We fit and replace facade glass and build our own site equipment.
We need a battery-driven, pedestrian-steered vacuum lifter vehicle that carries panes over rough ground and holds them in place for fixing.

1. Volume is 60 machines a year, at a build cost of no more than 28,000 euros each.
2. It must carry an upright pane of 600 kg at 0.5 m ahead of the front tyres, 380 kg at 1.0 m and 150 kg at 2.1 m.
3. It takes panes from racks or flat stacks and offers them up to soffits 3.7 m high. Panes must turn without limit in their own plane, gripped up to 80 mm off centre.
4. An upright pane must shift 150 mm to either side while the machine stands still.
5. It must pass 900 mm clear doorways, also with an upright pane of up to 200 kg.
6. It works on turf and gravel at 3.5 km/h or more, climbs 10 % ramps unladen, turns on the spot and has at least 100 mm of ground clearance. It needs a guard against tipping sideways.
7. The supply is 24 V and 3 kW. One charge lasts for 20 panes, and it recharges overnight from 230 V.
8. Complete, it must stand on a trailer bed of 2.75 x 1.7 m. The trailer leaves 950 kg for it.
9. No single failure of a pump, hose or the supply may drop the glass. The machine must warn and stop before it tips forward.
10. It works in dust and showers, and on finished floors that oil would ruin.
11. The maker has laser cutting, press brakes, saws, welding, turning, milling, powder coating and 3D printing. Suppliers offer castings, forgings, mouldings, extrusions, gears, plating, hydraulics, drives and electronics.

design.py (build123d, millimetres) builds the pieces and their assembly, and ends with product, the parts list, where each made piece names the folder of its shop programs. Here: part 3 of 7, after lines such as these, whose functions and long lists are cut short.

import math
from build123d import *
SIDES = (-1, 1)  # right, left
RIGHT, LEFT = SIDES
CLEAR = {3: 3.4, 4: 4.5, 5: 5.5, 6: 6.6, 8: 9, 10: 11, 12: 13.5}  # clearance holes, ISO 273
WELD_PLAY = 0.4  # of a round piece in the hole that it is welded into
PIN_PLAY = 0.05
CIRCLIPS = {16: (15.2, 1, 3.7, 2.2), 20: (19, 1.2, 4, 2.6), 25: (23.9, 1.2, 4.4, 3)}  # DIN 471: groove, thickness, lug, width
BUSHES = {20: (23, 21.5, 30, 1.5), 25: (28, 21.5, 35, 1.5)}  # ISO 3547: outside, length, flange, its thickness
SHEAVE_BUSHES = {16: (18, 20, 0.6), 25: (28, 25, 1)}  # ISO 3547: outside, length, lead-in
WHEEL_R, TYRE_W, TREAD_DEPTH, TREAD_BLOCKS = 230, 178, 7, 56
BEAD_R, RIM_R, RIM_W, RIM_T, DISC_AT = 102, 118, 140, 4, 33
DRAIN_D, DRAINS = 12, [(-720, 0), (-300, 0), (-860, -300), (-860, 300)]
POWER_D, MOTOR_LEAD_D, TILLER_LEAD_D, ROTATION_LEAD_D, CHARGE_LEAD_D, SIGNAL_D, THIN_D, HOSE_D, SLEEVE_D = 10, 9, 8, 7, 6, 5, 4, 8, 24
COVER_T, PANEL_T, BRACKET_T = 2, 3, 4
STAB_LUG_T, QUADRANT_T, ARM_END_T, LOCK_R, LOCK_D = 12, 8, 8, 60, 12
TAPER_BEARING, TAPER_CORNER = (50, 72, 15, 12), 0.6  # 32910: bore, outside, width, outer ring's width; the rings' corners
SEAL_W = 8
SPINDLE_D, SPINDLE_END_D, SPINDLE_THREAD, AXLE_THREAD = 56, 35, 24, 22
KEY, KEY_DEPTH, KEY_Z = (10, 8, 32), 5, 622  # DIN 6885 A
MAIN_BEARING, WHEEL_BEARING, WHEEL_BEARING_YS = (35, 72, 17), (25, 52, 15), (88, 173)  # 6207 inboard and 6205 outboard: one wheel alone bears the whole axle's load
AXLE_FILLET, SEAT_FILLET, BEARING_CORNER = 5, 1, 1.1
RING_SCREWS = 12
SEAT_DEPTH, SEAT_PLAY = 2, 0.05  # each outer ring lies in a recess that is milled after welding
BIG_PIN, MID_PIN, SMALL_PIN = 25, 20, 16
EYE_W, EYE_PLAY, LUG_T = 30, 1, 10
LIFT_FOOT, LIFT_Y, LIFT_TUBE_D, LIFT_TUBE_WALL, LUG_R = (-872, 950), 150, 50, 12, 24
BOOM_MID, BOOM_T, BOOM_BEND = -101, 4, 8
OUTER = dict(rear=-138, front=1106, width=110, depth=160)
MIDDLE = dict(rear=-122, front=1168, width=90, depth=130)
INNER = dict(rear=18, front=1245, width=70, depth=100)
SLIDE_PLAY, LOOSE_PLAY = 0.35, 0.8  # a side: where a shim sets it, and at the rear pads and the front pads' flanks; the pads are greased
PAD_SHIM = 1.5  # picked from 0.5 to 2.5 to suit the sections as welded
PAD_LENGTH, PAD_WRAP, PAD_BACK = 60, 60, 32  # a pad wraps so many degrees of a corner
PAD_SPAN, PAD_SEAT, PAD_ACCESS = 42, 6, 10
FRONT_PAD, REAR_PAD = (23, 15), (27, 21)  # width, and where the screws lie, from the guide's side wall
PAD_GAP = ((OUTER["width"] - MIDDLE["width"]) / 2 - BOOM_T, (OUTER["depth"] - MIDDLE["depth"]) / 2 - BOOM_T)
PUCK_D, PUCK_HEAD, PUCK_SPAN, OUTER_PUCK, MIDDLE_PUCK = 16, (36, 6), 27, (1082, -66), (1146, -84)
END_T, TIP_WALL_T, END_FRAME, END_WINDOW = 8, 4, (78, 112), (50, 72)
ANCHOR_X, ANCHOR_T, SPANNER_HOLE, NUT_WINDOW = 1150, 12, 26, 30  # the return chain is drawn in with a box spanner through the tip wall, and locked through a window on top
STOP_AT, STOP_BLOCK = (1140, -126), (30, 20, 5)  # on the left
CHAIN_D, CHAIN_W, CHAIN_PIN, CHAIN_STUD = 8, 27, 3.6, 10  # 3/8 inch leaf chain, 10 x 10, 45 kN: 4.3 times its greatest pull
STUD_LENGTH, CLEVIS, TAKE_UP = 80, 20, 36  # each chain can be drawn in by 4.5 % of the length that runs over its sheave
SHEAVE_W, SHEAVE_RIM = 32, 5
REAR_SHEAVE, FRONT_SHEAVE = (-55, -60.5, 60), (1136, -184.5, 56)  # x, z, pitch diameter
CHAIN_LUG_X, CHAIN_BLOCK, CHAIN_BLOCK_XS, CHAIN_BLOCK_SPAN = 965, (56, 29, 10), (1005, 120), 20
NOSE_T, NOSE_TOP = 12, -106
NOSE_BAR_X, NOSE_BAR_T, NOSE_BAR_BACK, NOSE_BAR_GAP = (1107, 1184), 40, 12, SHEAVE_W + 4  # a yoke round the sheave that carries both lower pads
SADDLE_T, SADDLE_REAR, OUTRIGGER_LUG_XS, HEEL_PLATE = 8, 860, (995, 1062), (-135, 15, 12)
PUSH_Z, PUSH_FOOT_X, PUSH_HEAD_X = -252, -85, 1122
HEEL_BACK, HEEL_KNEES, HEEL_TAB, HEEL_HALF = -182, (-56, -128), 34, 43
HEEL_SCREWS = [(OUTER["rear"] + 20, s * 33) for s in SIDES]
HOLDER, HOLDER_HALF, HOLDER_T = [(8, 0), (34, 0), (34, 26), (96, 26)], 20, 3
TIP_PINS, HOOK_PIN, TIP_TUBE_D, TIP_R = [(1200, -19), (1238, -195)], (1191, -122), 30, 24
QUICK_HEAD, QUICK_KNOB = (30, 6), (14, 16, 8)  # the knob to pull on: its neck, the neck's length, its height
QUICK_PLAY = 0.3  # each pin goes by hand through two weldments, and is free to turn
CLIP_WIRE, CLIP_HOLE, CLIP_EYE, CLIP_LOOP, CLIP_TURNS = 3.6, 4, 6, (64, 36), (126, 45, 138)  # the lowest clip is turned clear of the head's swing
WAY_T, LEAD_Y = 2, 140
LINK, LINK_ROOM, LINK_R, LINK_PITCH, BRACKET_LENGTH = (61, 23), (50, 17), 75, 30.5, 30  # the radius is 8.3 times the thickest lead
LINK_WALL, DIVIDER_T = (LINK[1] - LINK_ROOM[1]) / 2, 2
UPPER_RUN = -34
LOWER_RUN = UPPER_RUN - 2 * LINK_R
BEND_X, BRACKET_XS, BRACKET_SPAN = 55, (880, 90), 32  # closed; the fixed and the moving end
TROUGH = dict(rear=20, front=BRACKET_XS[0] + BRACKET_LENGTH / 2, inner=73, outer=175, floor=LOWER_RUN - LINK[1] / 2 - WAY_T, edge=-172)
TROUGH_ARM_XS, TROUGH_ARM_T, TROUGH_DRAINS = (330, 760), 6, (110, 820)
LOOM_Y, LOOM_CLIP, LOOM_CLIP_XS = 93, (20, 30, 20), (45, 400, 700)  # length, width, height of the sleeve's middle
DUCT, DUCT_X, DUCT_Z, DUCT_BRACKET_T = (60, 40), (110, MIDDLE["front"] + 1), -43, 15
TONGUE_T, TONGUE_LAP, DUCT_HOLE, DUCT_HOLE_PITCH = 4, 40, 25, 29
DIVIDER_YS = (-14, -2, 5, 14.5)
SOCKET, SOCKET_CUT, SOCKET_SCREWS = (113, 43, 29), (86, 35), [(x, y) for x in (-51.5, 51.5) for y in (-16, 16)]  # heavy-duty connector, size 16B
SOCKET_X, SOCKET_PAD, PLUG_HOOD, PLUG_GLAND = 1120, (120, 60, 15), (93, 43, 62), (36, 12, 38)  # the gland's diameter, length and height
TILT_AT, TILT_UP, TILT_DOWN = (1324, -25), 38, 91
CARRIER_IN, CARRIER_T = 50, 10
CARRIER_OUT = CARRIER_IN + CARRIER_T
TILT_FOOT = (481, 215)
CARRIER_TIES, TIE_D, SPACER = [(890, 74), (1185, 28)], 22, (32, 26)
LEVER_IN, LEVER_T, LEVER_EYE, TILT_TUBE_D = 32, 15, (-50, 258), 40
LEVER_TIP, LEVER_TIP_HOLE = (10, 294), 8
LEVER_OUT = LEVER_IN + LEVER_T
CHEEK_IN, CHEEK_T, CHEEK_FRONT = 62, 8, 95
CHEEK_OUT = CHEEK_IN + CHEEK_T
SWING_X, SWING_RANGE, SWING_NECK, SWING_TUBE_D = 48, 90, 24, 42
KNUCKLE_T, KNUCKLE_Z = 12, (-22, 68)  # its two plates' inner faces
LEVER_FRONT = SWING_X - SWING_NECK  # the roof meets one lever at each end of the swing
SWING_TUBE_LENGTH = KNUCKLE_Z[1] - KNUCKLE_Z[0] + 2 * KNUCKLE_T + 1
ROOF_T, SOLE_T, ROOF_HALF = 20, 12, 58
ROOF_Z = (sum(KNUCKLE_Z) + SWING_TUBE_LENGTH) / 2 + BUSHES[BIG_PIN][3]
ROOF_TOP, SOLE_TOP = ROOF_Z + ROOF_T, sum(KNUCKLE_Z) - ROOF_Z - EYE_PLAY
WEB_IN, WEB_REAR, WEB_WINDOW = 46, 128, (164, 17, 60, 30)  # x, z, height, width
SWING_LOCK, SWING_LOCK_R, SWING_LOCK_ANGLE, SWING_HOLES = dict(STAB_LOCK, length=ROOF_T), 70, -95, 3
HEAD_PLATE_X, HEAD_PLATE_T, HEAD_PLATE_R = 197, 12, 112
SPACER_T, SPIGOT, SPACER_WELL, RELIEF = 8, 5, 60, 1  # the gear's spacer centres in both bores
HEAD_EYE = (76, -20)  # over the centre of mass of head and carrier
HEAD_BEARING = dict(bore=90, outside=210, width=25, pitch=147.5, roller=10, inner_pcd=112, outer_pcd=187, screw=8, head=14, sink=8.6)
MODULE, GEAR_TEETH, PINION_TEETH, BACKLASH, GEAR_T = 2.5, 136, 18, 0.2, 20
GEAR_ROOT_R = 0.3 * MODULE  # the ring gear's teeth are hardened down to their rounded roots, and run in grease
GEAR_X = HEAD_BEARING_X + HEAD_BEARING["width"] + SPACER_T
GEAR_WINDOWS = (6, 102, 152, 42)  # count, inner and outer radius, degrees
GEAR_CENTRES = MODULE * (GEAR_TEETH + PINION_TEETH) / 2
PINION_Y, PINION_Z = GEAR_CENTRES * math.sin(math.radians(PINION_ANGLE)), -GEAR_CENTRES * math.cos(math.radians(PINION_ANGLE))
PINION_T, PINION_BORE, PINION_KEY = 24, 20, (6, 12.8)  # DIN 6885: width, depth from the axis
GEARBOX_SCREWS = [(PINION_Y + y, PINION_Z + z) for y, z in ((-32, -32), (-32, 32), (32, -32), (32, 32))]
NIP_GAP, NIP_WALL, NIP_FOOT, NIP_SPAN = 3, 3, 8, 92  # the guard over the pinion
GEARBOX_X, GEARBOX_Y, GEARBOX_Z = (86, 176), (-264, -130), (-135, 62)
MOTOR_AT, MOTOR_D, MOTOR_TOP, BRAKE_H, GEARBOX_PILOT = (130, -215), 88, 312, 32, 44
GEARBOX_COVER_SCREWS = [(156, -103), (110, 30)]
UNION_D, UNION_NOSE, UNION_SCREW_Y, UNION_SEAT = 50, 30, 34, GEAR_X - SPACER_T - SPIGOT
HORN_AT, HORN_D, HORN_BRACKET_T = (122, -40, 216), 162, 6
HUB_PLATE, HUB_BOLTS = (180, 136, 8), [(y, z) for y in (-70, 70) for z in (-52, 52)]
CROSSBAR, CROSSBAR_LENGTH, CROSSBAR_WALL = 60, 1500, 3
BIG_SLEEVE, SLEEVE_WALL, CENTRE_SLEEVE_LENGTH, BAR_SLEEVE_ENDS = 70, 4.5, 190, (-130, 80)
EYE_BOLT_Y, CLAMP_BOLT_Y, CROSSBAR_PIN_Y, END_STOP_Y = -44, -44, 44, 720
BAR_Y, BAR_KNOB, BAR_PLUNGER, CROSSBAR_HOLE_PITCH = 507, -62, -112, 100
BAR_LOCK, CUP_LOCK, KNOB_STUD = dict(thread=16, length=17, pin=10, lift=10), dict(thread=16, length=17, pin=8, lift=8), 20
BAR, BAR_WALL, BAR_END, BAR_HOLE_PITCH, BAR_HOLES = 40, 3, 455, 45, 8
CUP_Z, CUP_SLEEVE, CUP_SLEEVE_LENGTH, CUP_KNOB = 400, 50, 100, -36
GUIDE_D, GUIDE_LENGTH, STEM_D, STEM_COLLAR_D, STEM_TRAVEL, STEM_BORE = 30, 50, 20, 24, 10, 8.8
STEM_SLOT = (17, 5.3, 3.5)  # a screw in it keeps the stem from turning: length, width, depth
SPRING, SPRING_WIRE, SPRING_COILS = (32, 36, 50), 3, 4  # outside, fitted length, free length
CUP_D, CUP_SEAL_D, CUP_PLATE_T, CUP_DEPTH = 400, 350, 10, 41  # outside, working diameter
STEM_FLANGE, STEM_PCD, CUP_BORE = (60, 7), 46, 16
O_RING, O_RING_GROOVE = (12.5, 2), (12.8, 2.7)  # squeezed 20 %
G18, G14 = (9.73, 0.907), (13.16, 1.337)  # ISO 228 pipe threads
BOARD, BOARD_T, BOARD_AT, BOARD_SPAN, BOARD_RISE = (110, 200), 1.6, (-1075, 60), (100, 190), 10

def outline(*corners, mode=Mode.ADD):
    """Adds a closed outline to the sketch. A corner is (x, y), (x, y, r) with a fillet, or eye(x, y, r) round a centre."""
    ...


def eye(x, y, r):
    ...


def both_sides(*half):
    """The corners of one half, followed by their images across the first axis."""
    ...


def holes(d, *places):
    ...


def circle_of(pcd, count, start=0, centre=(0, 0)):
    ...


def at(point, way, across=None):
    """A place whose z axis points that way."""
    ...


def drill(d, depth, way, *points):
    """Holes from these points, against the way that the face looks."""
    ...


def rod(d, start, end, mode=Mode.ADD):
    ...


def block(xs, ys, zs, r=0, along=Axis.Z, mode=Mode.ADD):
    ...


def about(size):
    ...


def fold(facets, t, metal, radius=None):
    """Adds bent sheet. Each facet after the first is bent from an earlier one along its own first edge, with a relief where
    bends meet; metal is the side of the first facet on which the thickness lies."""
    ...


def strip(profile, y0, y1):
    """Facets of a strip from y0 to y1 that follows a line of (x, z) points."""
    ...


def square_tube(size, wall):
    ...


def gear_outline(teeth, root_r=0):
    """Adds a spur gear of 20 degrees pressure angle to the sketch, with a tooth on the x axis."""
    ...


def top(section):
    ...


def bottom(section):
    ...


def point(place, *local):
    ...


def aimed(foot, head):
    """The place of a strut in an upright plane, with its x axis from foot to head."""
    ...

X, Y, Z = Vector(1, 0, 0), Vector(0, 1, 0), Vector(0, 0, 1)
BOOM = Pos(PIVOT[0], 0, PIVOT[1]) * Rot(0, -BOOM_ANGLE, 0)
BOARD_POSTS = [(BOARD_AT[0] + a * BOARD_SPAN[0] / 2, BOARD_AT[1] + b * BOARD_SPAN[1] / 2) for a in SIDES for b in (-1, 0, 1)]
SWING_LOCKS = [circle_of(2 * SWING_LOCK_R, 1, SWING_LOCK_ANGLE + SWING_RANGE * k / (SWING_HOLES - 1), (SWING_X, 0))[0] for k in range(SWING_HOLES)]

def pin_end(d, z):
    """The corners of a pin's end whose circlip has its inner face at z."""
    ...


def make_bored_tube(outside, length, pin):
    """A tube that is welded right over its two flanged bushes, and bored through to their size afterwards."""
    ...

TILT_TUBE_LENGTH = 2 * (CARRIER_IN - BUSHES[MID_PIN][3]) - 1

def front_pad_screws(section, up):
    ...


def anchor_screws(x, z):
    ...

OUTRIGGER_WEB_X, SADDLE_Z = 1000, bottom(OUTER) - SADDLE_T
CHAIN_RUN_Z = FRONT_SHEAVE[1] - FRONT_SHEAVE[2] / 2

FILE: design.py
def make_chain_lug():
    low = CHAIN_RUN_Z - 13
    with BuildPart() as lug:
        with BuildSketch(Plane.YZ):
            outline((-45, SADDLE_Z), (-22, low, 3), (22, low, 3), (45, SADDLE_Z))
            holes(CLEAR[CHAIN_STUD], (0, CHAIN_RUN_Z))
        extrude(amount=LUG_T)
    return lug.part


def make_nose_cheek(side):
    back, front = OUTER["front"], MIDDLE["front"]
    with BuildPart() as cheek:
        with BuildSketch(Plane.XZ):
            outline((back, NOSE_TOP), (back, PUSH_Z + 20), eye(PUSH_HEAD_X, PUSH_Z, LUG_R - 1), eye(PUSH_HEAD_X + 18, -192, 36), (front, -145), (front, NOSE_TOP))
            holes(BIG_PIN, (PUSH_HEAD_X, PUSH_Z), FRONT_SHEAVE[:2])
            if side == LEFT:
                holes(8, STOP_AT)
        extrude(amount=NOSE_T / 2, both=True)
    return cheek.part


def make_right_nose():
    return make_nose_cheek(RIGHT)


def make_left_nose():
    return make_nose_cheek(LEFT)

def make_nose_bar():
    (rear, front), half, gap = NOSE_BAR_X, MIDDLE["width"] / 2, NOSE_BAR_GAP / 2
    with BuildPart() as bar:
        with BuildSketch(Plane.XY.offset(bottom(MIDDLE))):
            outline(*both_sides((front, half), (rear, half), (rear, gap), (front - NOSE_BAR_BACK, gap, 4)))
            holes(PAD_ACCESS, *[spot[:2] for spot in front_pad_screws(MIDDLE, -1)])
        extrude(amount=-NOSE_BAR_T)
        drill(BIG_PIN, 2 * half, Y, (FRONT_SHEAVE[0], half, FRONT_SHEAVE[1]))
    return bar.part


def make_sheave(pitch, pin):
    tread, half, bore = (pitch - CHAIN_D) / 2, SHEAVE_W / 2, SHEAVE_BUSHES[pin][0] / 2
    with BuildPart() as sheave:
        with BuildSketch(Plane.XZ):
            outline(*both_sides((tread, half - 2), (tread + SHEAVE_RIM, half - 2), (tread + SHEAVE_RIM, half), (bore + 0.5, half), (bore, half - 0.5)))
        revolve(axis=Axis.Z)
    return sheave.part


def make_rear_sheave():
    return make_sheave(REAR_SHEAVE[2], SMALL_PIN)


def make_front_sheave():
    return make_sheave(FRONT_SHEAVE[2], BIG_PIN)


def make_pad(width, flank, back, flank_play, face_play):
    """Fills a corner between two sections; x runs inward from the guide's side wall, y from its top or bottom wall.
    It stands off these by flank and back, and off the inner section by the two plays."""
    (side, gap), r = PAD_GAP, BOOM_BEND + BOOM_T
    centre = Vector(side + r - flank_play, gap + r - face_play)
    end = centre + Vector(0, -r).rotate(Axis.Z, -PAD_WRAP)
    with BuildPart() as pad:
        with BuildSketch():
            outline((flank, back, BOOM_BEND - flank), (width, back), (width, centre.Y), (flank, centre.Y))
            with Locations(centre):
                Circle(r, mode=Mode.SUBTRACT)
                Rectangle(width, 2 * r, align=(Align.MIN, Align.CENTER), mode=Mode.SUBTRACT)
            with Locations((0, end.Y)):
                Rectangle(2 * width, r, align=(Align.CENTER, Align.MIN), mode=Mode.SUBTRACT)
        extrude(amount=PAD_LENGTH / 2, both=True)
    return pad.part


def make_front_pad():
    with BuildPart() as pad:
        add(make_pad(FRONT_PAD[0], 0, PAD_SHIM, LOOSE_PLAY, SLIDE_PLAY))
        drill(4, PAD_GAP[1], -Y, *[(FRONT_PAD[1], PAD_SHIM, z) for z in about(PAD_SPAN)])
    return pad.part


def make_pad_shim():
    with BuildPart() as shim:
        block((BOOM_BEND, FRONT_PAD[0]), (0, PAD_SHIM), about(PAD_LENGTH), 2, Axis.Y)
        drill(CLEAR[4], PAD_SHIM, -Y, *[(FRONT_PAD[1], 0, z) for z in about(PAD_SPAN)])
    return shim.part


def make_rear_pad():
    with BuildPart() as pad:
        add(make_pad(REAR_PAD[0], LOOSE_PLAY, LOOSE_PLAY, 0, 0))
        with Locations(*[at((REAR_PAD[1], 0, s * PAD_SPAN / 2), -Y) for s in SIDES]):
            CounterBoreHole(CLEAR[4] / 2, 4, PAD_GAP[1] - PAD_SEAT, PAD_GAP[1])
    return pad.part


def make_side_puck():
    r, (head, high), reach = PUCK_D / 2, PUCK_HEAD, PAD_SHIM + BOOM_T + PAD_GAP[0] - SLIDE_PLAY
    with BuildPart() as puck:
        with BuildSketch(Plane.XZ):
            outline((0, -reach), (r - 1, -reach), (r, 1 - reach), (r, 0), (head / 2, 0), (head / 2, high - 0.5), (head / 2 - 0.5, high), (0, high))
        revolve(axis=Axis.Z)
        drill(CLEAR[4], high, Z, *[(s * PUCK_SPAN / 2, 0, high) for s in SIDES])
    return puck.part


def make_puck_shim():
    with BuildPart() as shim:
        with BuildSketch():
            Circle(PUCK_HEAD[0] / 2)
            holes(PUCK_D + 0.5, (0, 0))
            holes(CLEAR[4], *[(x, 0) for x in about(PUCK_SPAN)])
        extrude(amount=-PAD_SHIM)
    return shim.part


RETRACT_Z = REAR_SHEAVE[1] - REAR_SHEAVE[2] / 2


def make_end_frame(width, depth):
    with BuildPart() as plate:
        with BuildSketch():
            RectangleRounded(width, depth, BOOM_BEND + BOOM_T)
            RectangleRounded(*END_WINDOW, BOOM_BEND, mode=Mode.SUBTRACT)
        extrude(amount=-END_T)
    return plate.part


def make_middle_end():
    return make_end_frame(MIDDLE["width"], MIDDLE["depth"])


def make_inner_end():
    return make_end_frame(*END_FRAME)


def make_anchor_bar():
    with BuildPart() as bar:
        with BuildSketch():
            RectangleRounded(INNER["width"] - 2 * BOOM_T, INNER["depth"] - 2 * BOOM_T, BOOM_BEND + 1)
            holes(CLEAR[CHAIN_STUD], (0, RETRACT_Z - BOOM_MID))
        extrude(amount=ANCHOR_T)
    return bar.part


def bracket_screws(x, y, z):
    return [(x, y + side, z) for side in about(BRACKET_SPAN)]


def make_lead_trough():
    ends, walls, z = (TROUGH["rear"], TROUGH["front"]), (TROUGH["inner"], TROUGH["outer"]), TROUGH["floor"]
    with BuildPart() as trough:
        fold([*strip([(x, z) for x in ends], *walls), *([(ends[0], y, z), (x, y, z), (x, y, TROUGH["edge"]), (ends[0], y, TROUGH["edge"])] for x, y in zip((SADDLE_REAR, ends[1]), walls))], WAY_T, Z)
        drill(CLEAR[6], WAY_T, -Z, *bracket_screws(BRACKET_XS[0], LEAD_Y, z), *[(x, LOOM_Y, z) for x in LOOM_CLIP_XS])
        drill(DRAIN_D, WAY_T, -Z, *[(x, LOOM_Y, z) for x in TROUGH_DRAINS])
    return trough.part


def make_trough_arm():
    wall, z = OUTER["width"] / 2, TROUGH["floor"]
    with BuildPart() as arm:
        with BuildSketch(Plane.YZ):
            outline((wall, BOOM_MID - 24), (wall, z - 16, 8), (TROUGH["outer"], z - 6, 3), (TROUGH["outer"], z), (TROUGH["inner"], z), (TROUGH["inner"], BOOM_MID - 50, 10))
        extrude(amount=TROUGH_ARM_T / 2, both=True)
    return arm.part


DUCT_FLOOR, TONGUE_TOP = DUCT_Z - DUCT[1] / 2, UPPER_RUN - LINK[1] / 2


def make_lead_duct():
    with BuildPart() as duct:
        with BuildSketch(Plane.YZ.offset(DUCT_X[0])):
            RectangleRounded(*DUCT, 2 * WAY_T)
            RectangleRounded(*(size - 2 * WAY_T for size in DUCT), WAY_T, mode=Mode.SUBTRACT)
        extrude(amount=DUCT_X[1] - DUCT_X[0])
        drill(DUCT_HOLE, WAY_T, -Z, *[(SOCKET_X + k * DUCT_HOLE_PITCH, 0, -DUCT[1] / 2) for k in (-1, 0, 1)])
    return duct.part


def make_duct_bracket():
    cheek, (inner, outer), high = INNER["width"] / 2 + LUG_T, (LEAD_Y + y for y in about(DUCT[0])), DUCT_FLOOR + DUCT[1]
    with BuildPart() as bracket:
        with BuildSketch(Plane.YZ):
            outline((cheek, BOOM_MID), (CARRIER_OUT + 10, BOOM_MID, 10), (inner, DUCT_FLOOR), (outer, DUCT_FLOOR, 4), (outer, high, 4), (inner, high, 4), (CARRIER_OUT + 6, BOOM_MID + 45, 10), (cheek, BOOM_MID + 45))
        extrude(amount=DUCT_BRACKET_T)
    return bracket.part


def make_duct_tongue():
    with BuildPart() as tongue:
        block((BRACKET_XS[1] - BRACKET_LENGTH / 2, DUCT_X[0] + TONGUE_LAP), about(DUCT[0] - 2 * WAY_T), (-TONGUE_T, 0), 3)
        drill(CLEAR[6], TONGUE_T, Z, *bracket_screws(BRACKET_XS[1], 0, 0))
    return tongue.part


def make_socket_pad():
    with BuildPart() as pad:
        with BuildSketch():
            RectangleRounded(*SOCKET_PAD[:2], 4)
            RectangleRounded(*SOCKET_CUT, 3, mode=Mode.SUBTRACT)
            holes(4, *SOCKET_SCREWS)
        extrude(amount=-SOCKET_PAD[2])
    return pad.part


def make_tip_wall():
    with BuildPart() as plate:
        with BuildSketch():
            RectangleRounded(INNER["width"], INNER["depth"], BOOM_BEND + BOOM_T)
            holes(SPANNER_HOLE, (0, RETRACT_Z - BOOM_MID))
        extrude(amount=TIP_WALL_T)
    return plate.part


def make_tip_cheek():
    back = MIDDLE["front"]
    with BuildPart() as cheek:
        with BuildSketch(Plane.XZ):
            outline((back, bottom(INNER) + 6), (1192, bottom(INNER) - 8), eye(*TIP_PINS[1], TIP_R), (INNER["front"] + 12, -75, 20), eye(*TIP_PINS[0], TIP_R), (back, top(MIDDLE) - 6))
            holes(TIP_TUBE_D + WELD_PLAY, *TIP_PINS, HOOK_PIN)
        extrude(amount=LUG_T / 2, both=True)
    return cheek.part


def make_pin_tube(grip, bore):
    with BuildPart() as tube:
        with BuildSketch():
            Circle(TIP_TUBE_D / 2)
            holes(bore, (0, 0))
        extrude(amount=grip / 2 - 0.5, both=True)
    return tube.part


def make_tip_tube():
    return make_pin_tube(2 * CARRIER_IN, MID_PIN)


def make_hook_tube():
    return make_pin_tube(2 * CARRIER_OUT, MID_PIN + 1)


HEEL_PROFILE = [(OUTER["rear"] + HEEL_TAB, top(OUTER)), (OUTER["rear"] - 2, top(OUTER)), (HEEL_BACK, HEEL_KNEES[0]), (HEEL_BACK, HEEL_KNEES[1]), (OUTER["rear"] - 1, bottom(OUTER))]


def make_heel_cover():
    half, (_, a, b, c, d) = OUTER["width"] / 2 - COVER_T, HEEL_PROFILE
    with BuildPart() as cover:
        fold([*strip([b, c], -half, half), *strip([c, d], -half, half), *strip([b, a], -half, half), *strip([a, HEEL_PROFILE[0]], -HEEL_HALF, HEEL_HALF),
              *([(x, s * half, z) for x, z in (b, c, d, a)] for s in SIDES)], COVER_T, -X)
        drill(CLEAR[4], COVER_T, -Z, *[(x, y, top(OUTER)) for x, y in HEEL_SCREWS])
    return cover.part


HEEL_SLOPE = BOOM * aimed(*[(x, 0, z) for x, z in HEEL_PROFILE[2:0:-1]]) * Pos(0, 0, COVER_T)


def make_pendant_holder():
    with BuildPart() as holder:
        fold(strip(HOLDER, -HOLDER_HALF, HOLDER_HALF), HOLDER_T, Z)
    return holder.part


# ---------------------------------------------------------------- tilt carrier

CLIP_AT = CARRIER_OUT + 0.5 + CLIP_EYE / 2


def make_quick_pin():
    r, head, neck = (MID_PIN - QUICK_PLAY) / 2, QUICK_HEAD[0] / 2, QUICK_KNOB[0] / 2
    collar = -CARRIER_OUT - QUICK_HEAD[1]
    knob, end = collar - QUICK_KNOB[1], collar - QUICK_KNOB[1] - QUICK_KNOB[2]
    with BuildPart() as pin:
        with BuildSketch(Plane.XZ):
            outline((0, end), (head - 1, end), (head, end + 1), (head, knob), (neck, knob), (neck, collar), (head, collar), (head, -CARRIER_OUT), (r, -CARRIER_OUT),
                    (r, CLIP_AT + 5), (r - 3, CLIP_AT + 11), (0, CLIP_AT + 11))
        revolve(axis=Axis.Z)
        drill(CLIP_HOLE, MID_PIN, X, (MID_PIN / 2, 0, CLIP_AT))
    return pin.part


def make_head_pin():
    return make_quick_pin()


def make_hook_pin():
    return make_quick_pin()


def make_carrier_plate():
    with BuildPart() as plate:
        with BuildSketch(Plane.XZ):
            outline((462, 272, 14), (460, 200, 14), (629, 129, 60), (819, 50, 40), (1051, 47, 60), (1118, 24, 40), (1160, -18), (1210, -86, 70), eye(*TIP_PINS[1], TIP_R), (1279, -62, 20),
                    eye(*TILT_AT, 30), (1223, 49), (1001, 223), (941, 266, 30))
            outline((560, 200, 5), (700, 139, 20), (828, 86, 6), (842, 218, 6), mode=Mode.SUBTRACT)
            outline((960, 206, 5), (958, 84, 5), (1053, 83, 40), (1150, 54, 9), mode=Mode.SUBTRACT)
            holes(BIG_PIN, TILT_FOOT)
            holes(MID_PIN, TILT_AT, *TIP_PINS)
        extrude(amount=CARRIER_T / 2, both=True)
    return plate.part


def make_carrier_tie():
    with BuildPart() as tie:
        Cylinder(TIE_D / 2, 2 * CARRIER_IN)
    return tie.part


# ---------------------------------------------------------------- head

def make_lever():  # its eye stands proud between the horns
    (low, high), seat, lip = KNUCKLE_Z, LEVER_FRONT + 20, ROOF_TOP + 2
    with BuildPart() as plate:
        with BuildSketch(Plane.XZ):
            outline(eye(0, -8, 34), (LEVER_FRONT, low - KNUCKLE_T), (LEVER_FRONT, low), (CHEEK_FRONT - 15, low), (seat, 12, 20), (seat, high), (LEVER_FRONT, high), (LEVER_FRONT, lip), (seat, lip), (seat, lip + 3),
                    (19, lip + 16, 20), (-16, 205, 60), (-16, 244, 30), eye(*LEVER_TIP, 10), (-24, 275), eye(*LEVER_EYE, LUG_R - 2), (-80, 268), eye(-140, 254, 10), (-86, 220, 40), (-28, 72, 30))
            holes(TILT_TUBE_D + WELD_PLAY, (0, 0))
            holes(BIG_PIN, LEVER_EYE)
            holes(LEVER_TIP_HOLE, LEVER_TIP)
        extrude(amount=LEVER_T / 2, both=True)
    return plate.part


def make_tilt_tube():
    return make_bored_tube(TILT_TUBE_D, TILT_TUBE_LENGTH, MID_PIN)


BRIDGE_XS = (44, 6)  # from here forward the knuckle's lower and upper plate pass the carrier and reach the cheeks


def make_head_cheek():
    low, high = KNUCKLE_Z
    with BuildPart() as plate:
        with BuildSketch(Plane.XZ):
            outline((-8, low - KNUCKLE_T, 3), (BRIDGE_XS[0], low - KNUCKLE_T), (BRIDGE_XS[0], low), (CHEEK_FRONT, low), (CHEEK_FRONT, low + 14, 6), (38, 0, 16), (38, high), (-8, high, 6), (-8, 40), eye(0, 0, 26))
            holes(BUSHES[MID_PIN][2] + 2, (0, 0))
        extrude(amount=CHEEK_T / 2, both=True)
    return plate.part


def make_swing_plate():
    def flank(s):
        return (-16, s * LEVER_IN, 4), (LEVER_FRONT, s * LEVER_IN), (LEVER_FRONT, s * LEVER_OUT), (BRIDGE_XS[1], s * LEVER_OUT), (BRIDGE_XS[1], s * CHEEK_OUT, 4)

    with BuildPart() as plate:
        with BuildSketch():
            outline(*flank(RIGHT), *[eye(*spot, 16) for spot in SWING_LOCKS], (SWING_X + 24, CHEEK_OUT, 16), *flank(LEFT)[::-1])
            holes(SWING_TUBE_D + WELD_PLAY, (SWING_X, 0))
            holes(LOCK_D + 0.2, *SWING_LOCKS)
        extrude(amount=KNUCKLE_T)
    return plate.part


def make_knuckle_plate():
    with BuildPart() as plate:
        with BuildSketch():
            outline(*both_sides((CHEEK_FRONT, CHEEK_OUT, 4), (BRIDGE_XS[0], CHEEK_OUT), (BRIDGE_XS[0], LEVER_OUT), (LEVER_FRONT, LEVER_OUT), (LEVER_FRONT, LEVER_IN), (0, LEVER_IN, 4)))
            holes(SWING_TUBE_D + WELD_PLAY, (SWING_X, 0))
        extrude(amount=-KNUCKLE_T)
    return plate.part


def make_swing_tube():
    return make_bored_tube(SWING_TUBE_D, SWING_TUBE_LENGTH, BIG_PIN)


def swing_flank(s):
    """An edge of the roof or the sole, from the head plate to the neck at the pin."""
    return (HEAD_PLATE_X, s * ROOF_HALF), (WEB_REAR - 4, s * ROOF_HALF, 8), (SWING_X + CHEEK_IN, s * SWING_NECK, 12), (SWING_X + SWING_NECK, s * SWING_NECK)


def make_head_roof():
    ear = SWING_LOCKS[0][1] - 19
    with BuildPart() as plate:
        with BuildSketch():
            outline(*swing_flank(LEFT), eye(SWING_X, 0, SWING_NECK), (LEVER_FRONT, -SWING_NECK), (LEVER_FRONT, ear, 16), (SWING_X + 16, ear, 16), (WEB_REAR - 4, -ROOF_HALF, 30), (HEAD_PLATE_X, -ROOF_HALF))
            holes(BIG_PIN, (SWING_X, 0))
            holes(SWING_LOCK["thread"], SWING_LOCKS[0])
            holes(10, HEAD_EYE)
        extrude(amount=ROOF_T)
    return plate.part


def make_head_sole():
    with BuildPart() as plate:
        with BuildSketch():
            outline(*swing_flank(LEFT), eye(SWING_X, 0, SWING_NECK), *swing_flank(RIGHT)[::-1])
            holes(BIG_PIN, (SWING_X, 0))
        extrude(amount=-SOLE_T)
    return plate.part


def make_head_web():
    with BuildPart() as plate:
        with BuildSketch(Plane.XZ):
            outline((WEB_REAR, SOLE_TOP), (HEAD_PLATE_X, SOLE_TOP), (HEAD_PLATE_X, ROOF_Z), (WEB_REAR, ROOF_Z))
            with Locations(WEB_WINDOW[:2]):
                SlotOverall(*WEB_WINDOW[2:], rotation=90, mode=Mode.SUBTRACT)
        extrude(amount=CHEEK_T / 2, both=True)
    return plate.part


def make_horn_bracket():
    _, y, z = HORN_AT
    with BuildPart() as plate:
        with BuildSketch(Plane.YZ):
            outline((y - 16, ROOF_TOP), (y + 44, ROOF_TOP), eye(y, z, 18))
            holes(CLEAR[8], (y, z))
        extrude(amount=HORN_BRACKET_T)
    return plate.part


NIP_GUARD = at((HEAD_PLATE_X + HEAD_PLATE_T, PINION_Y, PINION_Z), X, (0, PINION_Y, PINION_Z))


def make_nip_guard():
    """Encloses the pinion and both sides of the mesh; x points away from the ring gear."""
    rim, room = MODULE * (GEAR_TEETH + 2) / 2, MODULE * (PINION_TEETH + 2) / 2 + NIP_GAP
    back = GEAR_X - HEAD_PLATE_X - HEAD_PLATE_T - NIP_GAP
    front, feet = back + GEAR_T + 3 * NIP_GAP + 1, [(0, s * NIP_SPAN / 2) for s in SIDES]
    with BuildPart() as guard:
        with BuildSketch(Plane.XY.offset(back)):
            outline(eye(0, 0, room + NIP_WALL), eye(*feet[0], 7), (-36, -NIP_SPAN / 2, 6), (-36, NIP_SPAN / 2, 6), eye(*feet[1], 7))
        extrude(amount=front + NIP_WALL - back)
        with BuildSketch():
            Circle(room + NIP_WALL)
            with Locations(*feet):
                Circle(7)
        extrude(amount=back)
        rod(2 * room, (0, 0, 0), (0, 0, front), Mode.SUBTRACT)
        rod(2 * (rim + NIP_GAP), (-GEAR_CENTRES, 0, 0), (-GEAR_CENTRES, 0, front), Mode.SUBTRACT)
        with Locations(*[(x, y, front + NIP_WALL) for x, y in feet]):
            CounterBoreHole(CLEAR[5] / 2, 5, front + NIP_WALL - NIP_FOOT)
    return guard.part


def make_head_plate():
    with BuildPart() as plate:
        with BuildSketch(Plane.YZ):
            outline(eye(0, 0, HEAD_PLATE_R), *[eye(s * ROOF_HALF, ROOF_TOP - 6, 20) for s in (LEFT, RIGHT)], eye(PINION_Y, PINION_Z, 58))
            holes(UNION_D - 8, (0, 0))
            holes(8, *circle_of(HEAD_BEARING["outer_pcd"], RING_SCREWS, 15))
            holes(6, *[(s * UNION_SCREW_Y, 0) for s in SIDES])
            holes(5, *[point(NIP_GUARD, 0, s * NIP_SPAN / 2, 0)[1:] for s in SIDES])
            holes(GEARBOX_PILOT + SEAT_PLAY, (PINION_Y, PINION_Z))
            holes(CLEAR[8], *GEARBOX_SCREWS)
        extrude(amount=HEAD_PLATE_T)
        drill(HEAD_BEARING["outside"] + SEAT_PLAY, SEAT_DEPTH, X, (HEAD_PLATE_T, 0, 0))
        drill(HEAD_BEARING["pitch"] + HEAD_BEARING["roller"], SEAT_DEPTH + RELIEF, X, (HEAD_PLATE_T, 0, 0))  # clears the inner ring
    return plate.part


def make_gear_spacer():
    r, spigot, well, bore = (HEAD_BEARING["pitch"] - HEAD_BEARING["roller"]) / 2 - 1, (HEAD_BEARING["bore"] - SEAT_PLAY) / 2, SPACER_WELL / 2, (UNION_NOSE + 0.5) / 2
    back, front = -SPACER_T - SPIGOT, SPIGOT
    with BuildPart() as spacer:
        with BuildSketch(Plane.XZ):
            outline((bore, back), (spigot - 1, back), (spigot, back + 1), (spigot, -SPACER_T), (r, -SPACER_T), (r, 0), (spigot, 0), (spigot, front - 1), (spigot - 1, front),
                    (well, front), (well, 0), (bore, 0))
        revolve(axis=Axis.Z)
        drill(CLEAR[8], SPACER_T, Z, *[(x, y, 0) for x, y in circle_of(HEAD_BEARING["inner_pcd"], RING_SCREWS)])
    return spacer.part


def make_ring_gear(teeth=True):
    count, inner, outer, span = GEAR_WINDOWS
    with BuildPart() as gear:
        with BuildSketch():
            gear_outline(GEAR_TEETH, GEAR_ROOT_R) if teeth else Circle(MODULE * (GEAR_TEETH + 2) / 2)
            holes(HEAD_BEARING["bore"], (0, 0))
            with PolarLocations(0, count):
                SlotArc(Edge.make_circle((inner + outer) / 2, start_angle=-span / 3, end_angle=span / 3), outer - inner, mode=Mode.SUBTRACT)
            holes(12, *[(z, y) for y, z in HUB_BOLTS])
        extrude(amount=GEAR_T)
        with Locations(*[(x, y, GEAR_T) for x, y in circle_of(HEAD_BEARING["inner_pcd"], RING_SCREWS)]):
            CounterBoreHole(CLEAR[8] / 2, HEAD_BEARING["head"] / 2, HEAD_BEARING["sink"])
    return gear.part


def make_pinion(teeth=True):
    with BuildPart() as pinion:
        with BuildSketch():
            gear_outline(PINION_TEETH) if teeth else Circle(MODULE * (PINION_TEETH + 2) / 2)
            holes(PINION_BORE, (0, 0))
            Rectangle(PINION_KEY[1], PINION_KEY[0], align=(Align.MIN, Align.CENTER), mode=Mode.SUBTRACT)
        extrude(amount=PINION_T)
    return pinion.part


def make_gearbox_cover():
    (x0, x1), (y0, y1), (z0, z1) = GEARBOX_X, GEARBOX_Y, GEARBOX_Z
    x0, z0, z1 = x0 - 4, z0 - 4, z1 + 4
    with BuildPart() as cover:
        fold([[(x0, y0, z0), (x1, y0, z0), (x1, y0, z1), (x0, y0, z1)], [(x0, y0, z0), (x0, y0, z1), (x0, y1, z1), (x0, y1, z0)], [(x0, y0, z0), (x1, y0, z0), (x1, y1, z0), (x0, y1, z0)]], COVER_T, -Y)
        drill(CLEAR[8], COVER_T, Y, *[(x, y0, z) for x, z in GEARBOX_COVER_SCREWS])
    return cover.part


def make_hub_plate():
    with BuildPart() as plate:
        with BuildSketch(Plane.YZ):
            RectangleRounded(*HUB_PLATE[:2], 16)
            holes(HEAD_BEARING["bore"] + 20, (0, 0))
            holes(CLEAR[12], *HUB_BOLTS)
        extrude(amount=HUB_PLATE[2])
    return plate.part


def make_centre_sleeve():
    with BuildPart() as sleeve:
        with BuildSketch(Plane.XZ):
            square_tube(BIG_SLEEVE, SLEEVE_WALL)
        extrude(amount=CENTRE_SLEEVE_LENGTH / 2, both=True)
        drill(CLEAR[10], SLEEVE_WALL, Z, (0, EYE_BOLT_Y, BIG_SLEEVE / 2))
        drill(CLEAR[10], SLEEVE_WALL, -Z, (0, CLAMP_BOLT_Y, -BIG_SLEEVE / 2))
        drill(SMALL_PIN, BIG_SLEEVE, Z, (0, CROSSBAR_PIN_Y, BIG_SLEEVE / 2))
    return sleeve.part


def make_crossbar():
    with BuildPart() as bar:
        with BuildSketch(Plane.XZ):
            square_tube(CROSSBAR, CROSSBAR_WALL)
        extrude(amount=CROSSBAR_LENGTH / 2, both=True)
        drill(BAR_LOCK["pin"] + 0.5, CROSSBAR_WALL, Z, *[(0, s * (BAR_Y + BAR_PLUNGER + k * CROSSBAR_HOLE_PITCH), CROSSBAR / 2) for s in SIDES for k in range(-2, 2)])
        drill(CLEAR[12], CROSSBAR_WALL, Z, (0, EYE_BOLT_Y, CROSSBAR / 2))  # stands clear of the eye bolt's tip
        drill(SMALL_PIN + 0.5, CROSSBAR, Z, (0, CROSSBAR_PIN_Y, CROSSBAR / 2))
        drill(6, CROSSBAR_WALL, -Z, *[(0, s * END_STOP_Y, -CROSSBAR / 2) for s in SIDES])
    return bar.part


def make_bar_sleeve():
    inner, outer = BAR_SLEEVE_ENDS
    with BuildPart() as sleeve:
        with BuildSketch(Plane.XZ.offset(-outer)):
            square_tube(BIG_SLEEVE, SLEEVE_WALL)
        extrude(amount=outer - inner)
        drill(CLEAR[10], SLEEVE_WALL, Z, (0, BAR_KNOB, BIG_SLEEVE / 2))
        drill(BAR_LOCK["thread"] + 0.5, SLEEVE_WALL, Z, (0, BAR_PLUNGER, BIG_SLEEVE / 2))
    return sleeve.part


def make_cup_bar():
    last = CUP_Z + BAR_HOLE_PITCH / 2
    with BuildPart() as bar:
        with BuildSketch(Plane.XY.offset(BIG_SLEEVE / 2)):
            square_tube(BAR, BAR_WALL)
        extrude(amount=BAR_END - BIG_SLEEVE / 2)
        drill(CUP_LOCK["pin"] + 0.5, BAR, Y, *[(0, BAR / 2, last - k * BAR_HOLE_PITCH) for k in range(BAR_HOLES)])
    return bar.part


GUARD_T = 3


def make_gauge_guard():
    with BuildPart() as guard:
        with BuildSketch(Plane.XZ):
            outline((-BAR / 2 + 6, -40, 4), (68, -40, 6), (68, 40, 6), (-BAR / 2 + 6, 40, 4))
            outline((32, -24, 4), (56, -24, 4), (56, 24, 4), (32, 24, 4), mode=Mode.SUBTRACT)
            holes(CLEAR[8], *[(0, s * BAR_HOLE_PITCH / 2) for s in SIDES])
        extrude(amount=GUARD_T / 2, both=True)
    return guard.part


def make_cup_sleeve():
    with BuildPart() as sleeve:
        with BuildSketch():
            square_tube(CUP_SLEEVE, SLEEVE_WALL)
        extrude(amount=CUP_SLEEVE_LENGTH / 2, both=True)
        drill(CLEAR[8], SLEEVE_WALL, -Y, (0, -CUP_SLEEVE / 2, CUP_KNOB))
        drill(CUP_LOCK["thread"] + 0.5, SLEEVE_WALL, -Y, (0, -CUP_SLEEVE / 2, BAR_HOLE_PITCH / 2))
    return sleeve.part


def make_stem_guide():
    with BuildPart() as guide:
        with BuildSketch():
            Circle(GUIDE_D / 2)
            holes(STEM_D, (0, 0))
        extrude(amount=GUIDE_LENGTH / 2, both=True)
        drill(5, GUIDE_D / 2, -X, (-GUIDE_D / 2, 0, 0))
    return guide.part


STEM_CLIP = SPRING[1] + GUIDE_LENGTH  # from the stem's flange
STEM_SLOT_Z = (GUIDE_LENGTH + STEM_TRAVEL) / 2 - STEM_CLIP
STEM_SCREWS = circle_of(STEM_PCD, 4, 45)
O_RING_Z = STEM_FLANGE[1] + CUP_PLATE_T / 2

def make_cup_stem():
    r, collar, bore, back = (STEM_D - PIN_PLAY) / 2, STEM_COLLAR_D / 2, STEM_BORE / 2, STEM_TRAVEL - SPRING[1]
    flange, seat, spigot, groove = STEM_FLANGE[0] / 2, STEM_FLANGE[1], CUP_BORE / 2 - PIN_PLAY, O_RING_GROOVE[0] / 2
    nose, (low, high) = seat + CUP_PLATE_T, (O_RING_Z + z for z in about(O_RING_GROOVE[1]))
    tail = [(x, -z) for x, z in pin_end(STEM_D, STEM_CLIP)[:-1]]
    with BuildPart() as stem:
        with BuildSketch(Plane.XZ):
            outline((bore, nose), (spigot - 0.8, nose), (spigot, nose - 0.8), (spigot, high), (groove, high), (groove, low), (spigot, low), (spigot, seat), (flange, seat), (flange, 0),
                    (collar, 0), (collar, back), (r, back), *tail, (bore, tail[-1][1]))
        revolve(axis=Axis.Z)
        drill(G18[0], 10, -Z, (0, 0, tail[-1][1]))  # G1/8
        drill(CLEAR[6], seat, Z, *[(x, y, seat) for x, y in STEM_SCREWS])
        with BuildSketch(Plane.YZ.offset(-STEM_D / 2)):
            with Locations((0, STEM_SLOT_Z)):
                SlotOverall(*STEM_SLOT[:2], rotation=90)
        extrude(amount=STEM_SLOT[2], mode=Mode.SUBTRACT)
    return stem.part


def make_cup_spring():
    with BuildPart() as spring:
        with BuildSketch():
            Circle(SPRING[0] / 2)
            holes(SPRING[0] - 2 * SPRING_WIRE, (0, 0))
        extrude(amount=SPRING[1])
    return spring.part


def make_logic_board():
    with BuildPart() as board:
        with BuildSketch():
            Rectangle(*BOARD)
            holes(4.3, *[(x - BOARD_AT[0], y - BOARD_AT[1]) for x, y in BOARD_POSTS])
        extrude(amount=BOARD_T)
    return board.part


# ---------------------------------------------------------------- bought: fasteners and bearings

SOCKET_KEY = {3: 2.5, 4: 3, 5: 4, 6: 5, 8: 6, 10: 8, 12: 10}
CAP_HEAD = {3: 5.5, 4: 7, 5: 8.5, 6: 10, 8: 13, 10: 16, 12: 18}
LOCK_NUTS = {6: (10, 5.2, 7), 8: (13, 6.8, 9.2), 10: (16, 8.4, 11.4)}  # ISO 7040: across flats, thread, height
SPANNER = {8: (13, 5.3, 6.8), 10: (16, 6.4, 8.4), 12: (18, 7.5, 10.8)}  # across flats, bolt head, nut


def hexagon(across, z0, z1, mode=Mode.ADD):
    add(Solid.extrude(Face(Wire.make_polygon([(x, y, z0) for x, y in circle_of(across / math.cos(math.pi / 6), 6)])), Z * (z1 - z0)), mode=mode)


def make_screw(standard):
    kind, size = standard.split(" M")
    d, length = map(int, size.split("x"))
    r, tip = d / 2, min(0.12 * d, 0.6)
    cap, button = CAP_HEAD[d] / 2, d * (0.95 if d < 6 else 0.875)
    heads = {"ISO4762": [(r, 0), (cap, 0), (cap, 0.9 * d), (cap - 0.1 * d, d), (0, d)],
             "ISO7380": [(r, 0), (button, 0), (button, 0.1 * d), (0.75 * button, 0.38 * d), (0.42 * d, 0.55 * d), (0, 0.55 * d)],
             "ISO10642": [(r, -0.62 * d), (1.12 * d, 0), (0, 0)], "ISO4017": [(r, 0), (0, 0)]}
    with BuildPart() as screw:
        with BuildSketch(Plane.XZ):
            outline((0, -length), (r - tip, -length), (r, tip - length), *heads[kind])
        revolve(axis=Axis.Z)
        high = heads[kind][-1][1]
        if kind == "ISO4017":
            hexagon(SPANNER[d][0], 0, SPANNER[d][1])
        else:
            hexagon(SOCKET_KEY[d] * (1 if kind == "ISO4762" else 0.75), high - 0.4 * d, high, Mode.SUBTRACT)
    return screw.part


def make_nut(d, across, high):
    with BuildPart() as nut:
        hexagon(across, 0, high)
        drill(d, high, Z, (0, 0, high))
    return nut.part


def make_lock_nut(d):
    across, thread, high = LOCK_NUTS[d]
    with BuildPart() as nut:
        hexagon(across, 0, thread)
        with Locations((0, 0, thread)):
            Cone(0.47 * across, 0.4 * across, high - thread, align=(Align.CENTER, Align.CENTER, Align.MIN))
        drill(d, high, Z, (0, 0, high))
    return nut.part


def make_o_ring():
    with BuildPart() as ring:
        Torus(sum(O_RING) / 2, O_RING[1] / 2)
    return ring.part


def make_ring(bore, outside, width):
    with BuildPart() as ring:
        with BuildSketch():
            Circle(outside / 2)
            holes(bore, (0, 0))
        extrude(amount=width)
    return ring.part


def make_turned(*corners):
    with BuildPart() as part:
        with BuildSketch(Plane.XZ):
            outline(*corners)
        revolve(axis=Axis.Z)
    return part.part


def make_circlip(d):
    groove, thick, lug, width = CIRCLIPS[d]
    inner, across = groove / 2, 0.19 * d
    with BuildPart() as ring:
        with BuildSketch():
            with Locations((0, 0.2 * width)):
                Circle(inner + 0.8 * width)
            with Locations((-across, -0.6 * inner), (across, -0.6 * inner)):
                Rectangle(0.2 * d, inner + lug, align=(Align.CENTER, Align.MAX))
            Circle(inner + lug, mode=Mode.INTERSECT)
            holes(groove, (0, 0))
            Rectangle(0.18 * d, d, align=(Align.CENTER, Align.MAX), mode=Mode.SUBTRACT)
            holes(1.7, *[(s * across, -math.sqrt((inner + lug / 2) ** 2 - across ** 2)) for s in SIDES])
        extrude(amount=thick)
    return ring.part


def make_bush(d):
    outside, length, flange, thick = BUSHES[d]
    return make_turned((d / 2, thick), (flange / 2, thick), (flange / 2, 0), (outside / 2, 0), (outside / 2, thick - length), (d / 2, thick - length))


def make_wire_clip():
    """A closed loop: its bail ends in a cap that springs over the tip of the straight leg."""
    (length, width), r = CLIP_LOOP, 7
    with BuildPart() as clip:
        with BuildLine() as path:
            FilletPolyline((length / 2 - CLIP_EYE / 2, 0), (-length / 2, 0), (-length / 2, width), (length / 2, width), (length / 2, CLIP_WIRE / 2), radius=r)
        with BuildSketch(Plane(path.line @ 0, z_dir=path.line % 0)):
            Circle(CLIP_WIRE / 2)
        sweep()
        rod(CLIP_EYE, (length / 2 - CLIP_EYE, 0, 0), (length / 2 + CLIP_EYE / 2, 0, 0))
    return clip.part


def make_shoulder_screw():
    shank, length, d, threaded, head, high = 8, 12, 6, 9.5, 13, 5.5  # ISO 7379
    with BuildPart() as screw:
        with BuildSketch(Plane.XZ):
            outline((0, -threaded), (d / 2, -threaded), (d / 2, 0), (shank / 2, 0), (shank / 2, length), (head / 2, length), (head / 2, length + high, 0.6), (0, length + high))
        revolve(axis=Axis.Z)
        hexagon(shank / 2, length + high - 3, length + high, Mode.SUBTRACT)
    return screw.part


def make_parallel_key():
    with BuildPart() as key:
        with BuildSketch(Plane.YZ):
            SlotOverall(KEY[2], KEY[0], rotation=90)
        extrude(amount=KEY[1])
    return key.part


def make_standoff():
    with BuildPart() as post:
        hexagon(7, 0, BOARD_RISE)
        rod(4, (0, 0, 0), (0, 0, -8))
        drill(4, 7, Z, (0, 0, BOARD_RISE))
    return post.part


def make_star_knob(d):
    star_d, hub, high = {8: (40, 14, 13), 10: (50, 18, 17)}[d]  # DIN 6336
    with BuildPart() as knob:
        with BuildSketch(Plane.XY.offset(high)) as star:
            Circle(star_d / 2)
            holes(d + 3, *circle_of(star_d + 3, 7))
            fillet(star.vertices(), 2.5)
        extrude(amount=high)
        rod(hub, (0, 0, 0), (0, 0, high))
        rod(d, (0, 0, 0), (0, 0, -KNOB_STUD))
    return knob.part


def make_eye_bolt():
    with BuildPart() as bolt:
        with Locations((0, 0, 22.5)):
            Torus(17.5, 5, rotation=(90, 0, 0))
        rod(25, (0, 0, 0), (0, 0, 8))
        rod(10, (0, 0, 0), (0, 0, -17))
    return bolt.part


def make_chain_tensioner():
    with BuildPart() as stud:
        rod(CHAIN_STUD, (0, 0, -STUD_LENGTH), (0, 0, 0))
        block(about(CHAIN_STUD), about(CHAIN_W), (0, CLEVIS), 2)
        drill(CHAIN_PIN, CHAIN_W, Y, (0, CHAIN_W / 2, CLEVIS - 6))
        hexagon(SOCKET_KEY[6], -STUD_LENGTH, 5 - STUD_LENGTH, Mode.SUBTRACT)  # to hold it by while its nut is turned
    return stud.part


def make_chain_anchor():  # its comb isn't drawn
    length, width, high = CHAIN_BLOCK
    with BuildPart() as anchor:
        Box(length, width, high)
        drill(CHAIN_PIN, width, Y, (6 - length / 2, width / 2, 0))
    return anchor.part


def make_chain_block():
    with BuildPart() as anchor:
        add(make_chain_anchor())
        drill(8, CHAIN_BLOCK[2], Z, *anchor_screws(0, CHAIN_BLOCK[2] / 2))
    return anchor.part


def make_sheave_bush(pin):
    outside, length, lead = SHEAVE_BUSHES[pin]
    with BuildPart() as bush:
        Cylinder(outside / 2, length, align=(Align.CENTER, Align.CENTER, Align.MIN))
        chamfer(bush.edges().filter_by(GeomType.CIRCLE), lead, lead * math.tan(math.radians(20)), reference=bush.faces().filter_by(GeomType.CYLINDER)[0])
        Cylinder(pin / 2, 3 * length, mode=Mode.SUBTRACT)
        chamfer(bush.edges().filter_by(GeomType.CIRCLE).filter_by(lambda e: abs(e.radius - pin / 2) < 0.01), 0.1 * (outside - pin))
        with Locations((0, -outside / 2, 0)):
            Box(0.1 + 0.008 * outside, outside, 3 * length, mode=Mode.SUBTRACT)  # the joint
    return bush.part


def make_energy_chain():  # drawn closed and as one piece that stays with the outer section
    middle, ends = (LOWER_RUN + UPPER_RUN) / 2, [x - BRACKET_LENGTH / 2 for x in BRACKET_XS]

    def band(high):
        with BuildSketch(Plane.XZ, mode=Mode.PRIVATE) as side:
            with Locations((BEND_X, middle)):
                Circle(LINK_R + high / 2)
                Circle(LINK_R - high / 2, mode=Mode.SUBTRACT)
                Rectangle(2 * LINK_R, 4 * LINK_R, align=(Align.MIN, Align.CENTER), mode=Mode.SUBTRACT)
            for x, z in zip(ends, (LOWER_RUN, UPPER_RUN)):
                with Locations((BEND_X, z)):
                    Rectangle(x - BEND_X, high, align=(Align.MIN, Align.CENTER))
        return side.sketch

    walls = [-LINK_ROOM[0] / 2, *[y + side for y in DIVIDER_YS for side in about(DIVIDER_T)], LINK_ROOM[0] / 2]
    links = [Pos(BEND_X + (k + 0.5) * LINK_PITCH, 0, LOWER_RUN) for k in range(int((ends[0] - BEND_X) // LINK_PITCH))]
    links += [Pos(BEND_X, 0, middle) * Rot(0, math.degrees((k + 0.5) * LINK_PITCH / LINK_R), 0) * Pos(0, 0, -LINK_R) for k in range(round(math.pi * LINK_R / LINK_PITCH))]
    with BuildPart() as chain:
        extrude(band(LINK[1]), amount=LINK[0] / 2, both=True)
        for start, end in zip(walls[::2], walls[1::2]):  # a lane for each lead
            extrude(band(LINK_ROOM[1]).moved(Pos(0, start, 0)), amount=end - start, dir=Y, mode=Mode.SUBTRACT)
        with Locations(*links):
            Box(LINK_PITCH / 2, LINK_ROOM[0], 2 * LINK[1], mode=Mode.SUBTRACT)  # between the cross bars
    return chain.part


def make_end_bracket():
    with BuildPart() as bracket:
        block(about(BRACKET_LENGTH), *map(about, LINK))
        block(about(BRACKET_LENGTH), about(LINK_ROOM[0]), (-LINK_ROOM[1] / 2, LINK[1] / 2), mode=Mode.SUBTRACT)
        drill(CLEAR[6], LINK_WALL, -Z, *bracket_screws(0, 0, -LINK[1] / 2))
    return bracket.part


def make_loom_clip():
    long, wide, middle = LOOM_CLIP
    with BuildPart() as clip:
        block(about(long), about(wide), (0, middle + SLEEVE_D / 3))
        rod(SLEEVE_D, (-long / 2, 0, middle), (long / 2, 0, middle), Mode.SUBTRACT)
        with Locations((0, 0, middle)):
            CounterBoreHole(CLEAR[6] / 2, 6, middle - LINK_WALL)
    return clip.part


def make_main_bearing_inner():
    bore, _, width = MAIN_BEARING
    return make_turned((bore / 2, 0, BEARING_CORNER), (23.3, 0), (23.3, width), (bore / 2, width, BEARING_CORNER))


def make_slewing_outer(b):
    p, h, w = b["pitch"] / 2, b["roller"] * 0.707, b["width"]
    with BuildPart() as ring:
        with BuildSketch(Plane.XZ):
            outline((p + 0.25, 0), (b["outside"] / 2 - 1, 0), (b["outside"] / 2, 1), (b["outside"] / 2, w - 1), (b["outside"] / 2 - 1, w), (p + 0.25, w), (p + 0.25, w / 2 + h), (p + 0.25 + h, w / 2), (p + 0.25, w / 2 - h))
        revolve(axis=Axis.Z)
        with Locations(*[(x, y, w) for x, y in circle_of(b["outer_pcd"], RING_SCREWS)]):
            CounterBoreHole(CLEAR[b["screw"]] / 2, b["head"] / 2, b["sink"])
    return ring.part


def make_slewing_inner(b):
    p, h, w = b["pitch"] / 2, b["roller"] * 0.707, b["width"]
    with BuildPart() as ring:
        with BuildSketch(Plane.XZ):  # the crossed rollers are one ridge here
            outline((b["bore"] / 2, 0), (p - 0.25, 0), (p - 0.25, w / 2 - h), (p, w / 2 - h), (p + h, w / 2), (p, w / 2 + h), (p - 0.25, w / 2 + h), (p - 0.25, w), (b["bore"] / 2, w))
        revolve(axis=Axis.Z)
        drill(b["screw"], w, Z, *[(x, y, w) for x, y in circle_of(b["inner_pcd"], RING_SCREWS)])
    return ring.part


def make_taper_cup():
    _, outside, _, width = TAPER_BEARING
    return make_turned((31.37, 0), (outside / 2, 0, TAPER_CORNER), (outside / 2, width), (34.1, width))


def make_taper_cone():
    bore, _, width, cup = TAPER_BEARING
    return make_turned((bore / 2, 0), (28, 0), (28, 1), (31.55, 1), (34.05, cup), (34.05, cup + 1), (31, cup + 1), (31, width), (bore / 2, width, TAPER_CORNER))


def make_shaft_seal():
    r, outside = SPINDLE_D / 2, TAPER_BEARING[1] / 2
    return make_turned((outside, 0), (r + 0.5, 0), (r + 0.5, 4), (r, 5), (r + 1, 6.5), (r + 2.5, 6.5), (r + 2.5, 1.5), (outside - 1.5, 1.5), (outside - 1.5, SEAL_W), (outside, SEAL_W))


def make_hub_cap():
    r = WHEEL_BEARING[1] / 2 + 0.2
    return make_turned((r - 1, -8), (r, -7), (r, 0), (r + 2, 0), (r + 2, 2), (r - 6, 9, 6), (0, 9), (0, 6), (r - 8, 6), (r - 3, 1), (r - 3, -8))


def make_grommet(hole, panel, *ways):
    """A blind grommet, pierced to grip each cable: a way is (x, y, diameter)."""
    r = hole / 2
    with BuildPart() as grommet:
        with BuildSketch(Plane.XZ):
            outline((0, 3), (r + 3, 3, 1.5), (r + 3, 0), (r, 0), (r, -panel), (r + 1, -panel), (r - 1, -panel - 3), (0, -panel - 3))
        revolve(axis=Axis.Z)
        for x, y, d in ways:
            drill(d, panel + 6, Z, (x, y, 3))
    return grommet.part


def make_slit_grommet(slot, panel, *ways):
    """An oblong grommet, slit so that leads with plugs can be laid in: a way is (x, diameter)."""
    with BuildPart() as grommet:
        for z0, z1, grow in ((0, 3, 6), (-panel, 0, 0), (-panel - 2, -panel, 1.5)):
            with BuildSketch(Plane.XY.offset(z0)):
                SlotOverall(slot[0] + grow, slot[1] + grow)
            extrude(amount=z1 - z0)
        for x, d in ways:
            drill(d, panel + 5, Z, (x, 0, 3))
    return grommet.part


def make_tube_plug(size, wall):
    inside = size - 2 * wall
    with BuildPart() as plug:
        block(about(size), about(size), (0, 5), 2 * wall)
        chamfer(plug.faces().sort_by(Axis.Z)[-1].edges(), 1.5)
        block(about(inside), about(inside), (-17, 0), wall)
        block(about(inside - 4), about(inside - 4), (-17, 0), 1, mode=Mode.SUBTRACT)
    return plug.part


# ---------------------------------------------------------------- bought: running gear

def make_tyre():
    half, r, root = TYRE_W / 2, WHEEL_R, WHEEL_R - TREAD_DEPTH
    tread = [c for z, drop in ((48, 2), (16, 0)) for c in ((r - drop, z + 2.5), (root - drop, z + 2), (root - drop, z - 2), (r - drop, z - 2.5))]
    with BuildPart() as tyre:
        with BuildSketch(Plane.XZ):
            outline(*both_sides((root - 14, half - 16, 20), (152, half - 10, 40), (RIM_R, RIM_W / 2 - 12), (BEAD_R, RIM_W / 2 - 12), (BEAD_R, RIM_W / 2), (RIM_R + 1, RIM_W / 2),
                                (152, half + 2, 50), (r - 5, half - 3, 10), *tread))
        revolve(axis=Axis.Z)
        with PolarLocations(r - 1, TREAD_BLOCKS):
            Box(2 * TREAD_DEPTH + 4, 5, TYRE_W + 10, mode=Mode.SUBTRACT)
    return tyre.part
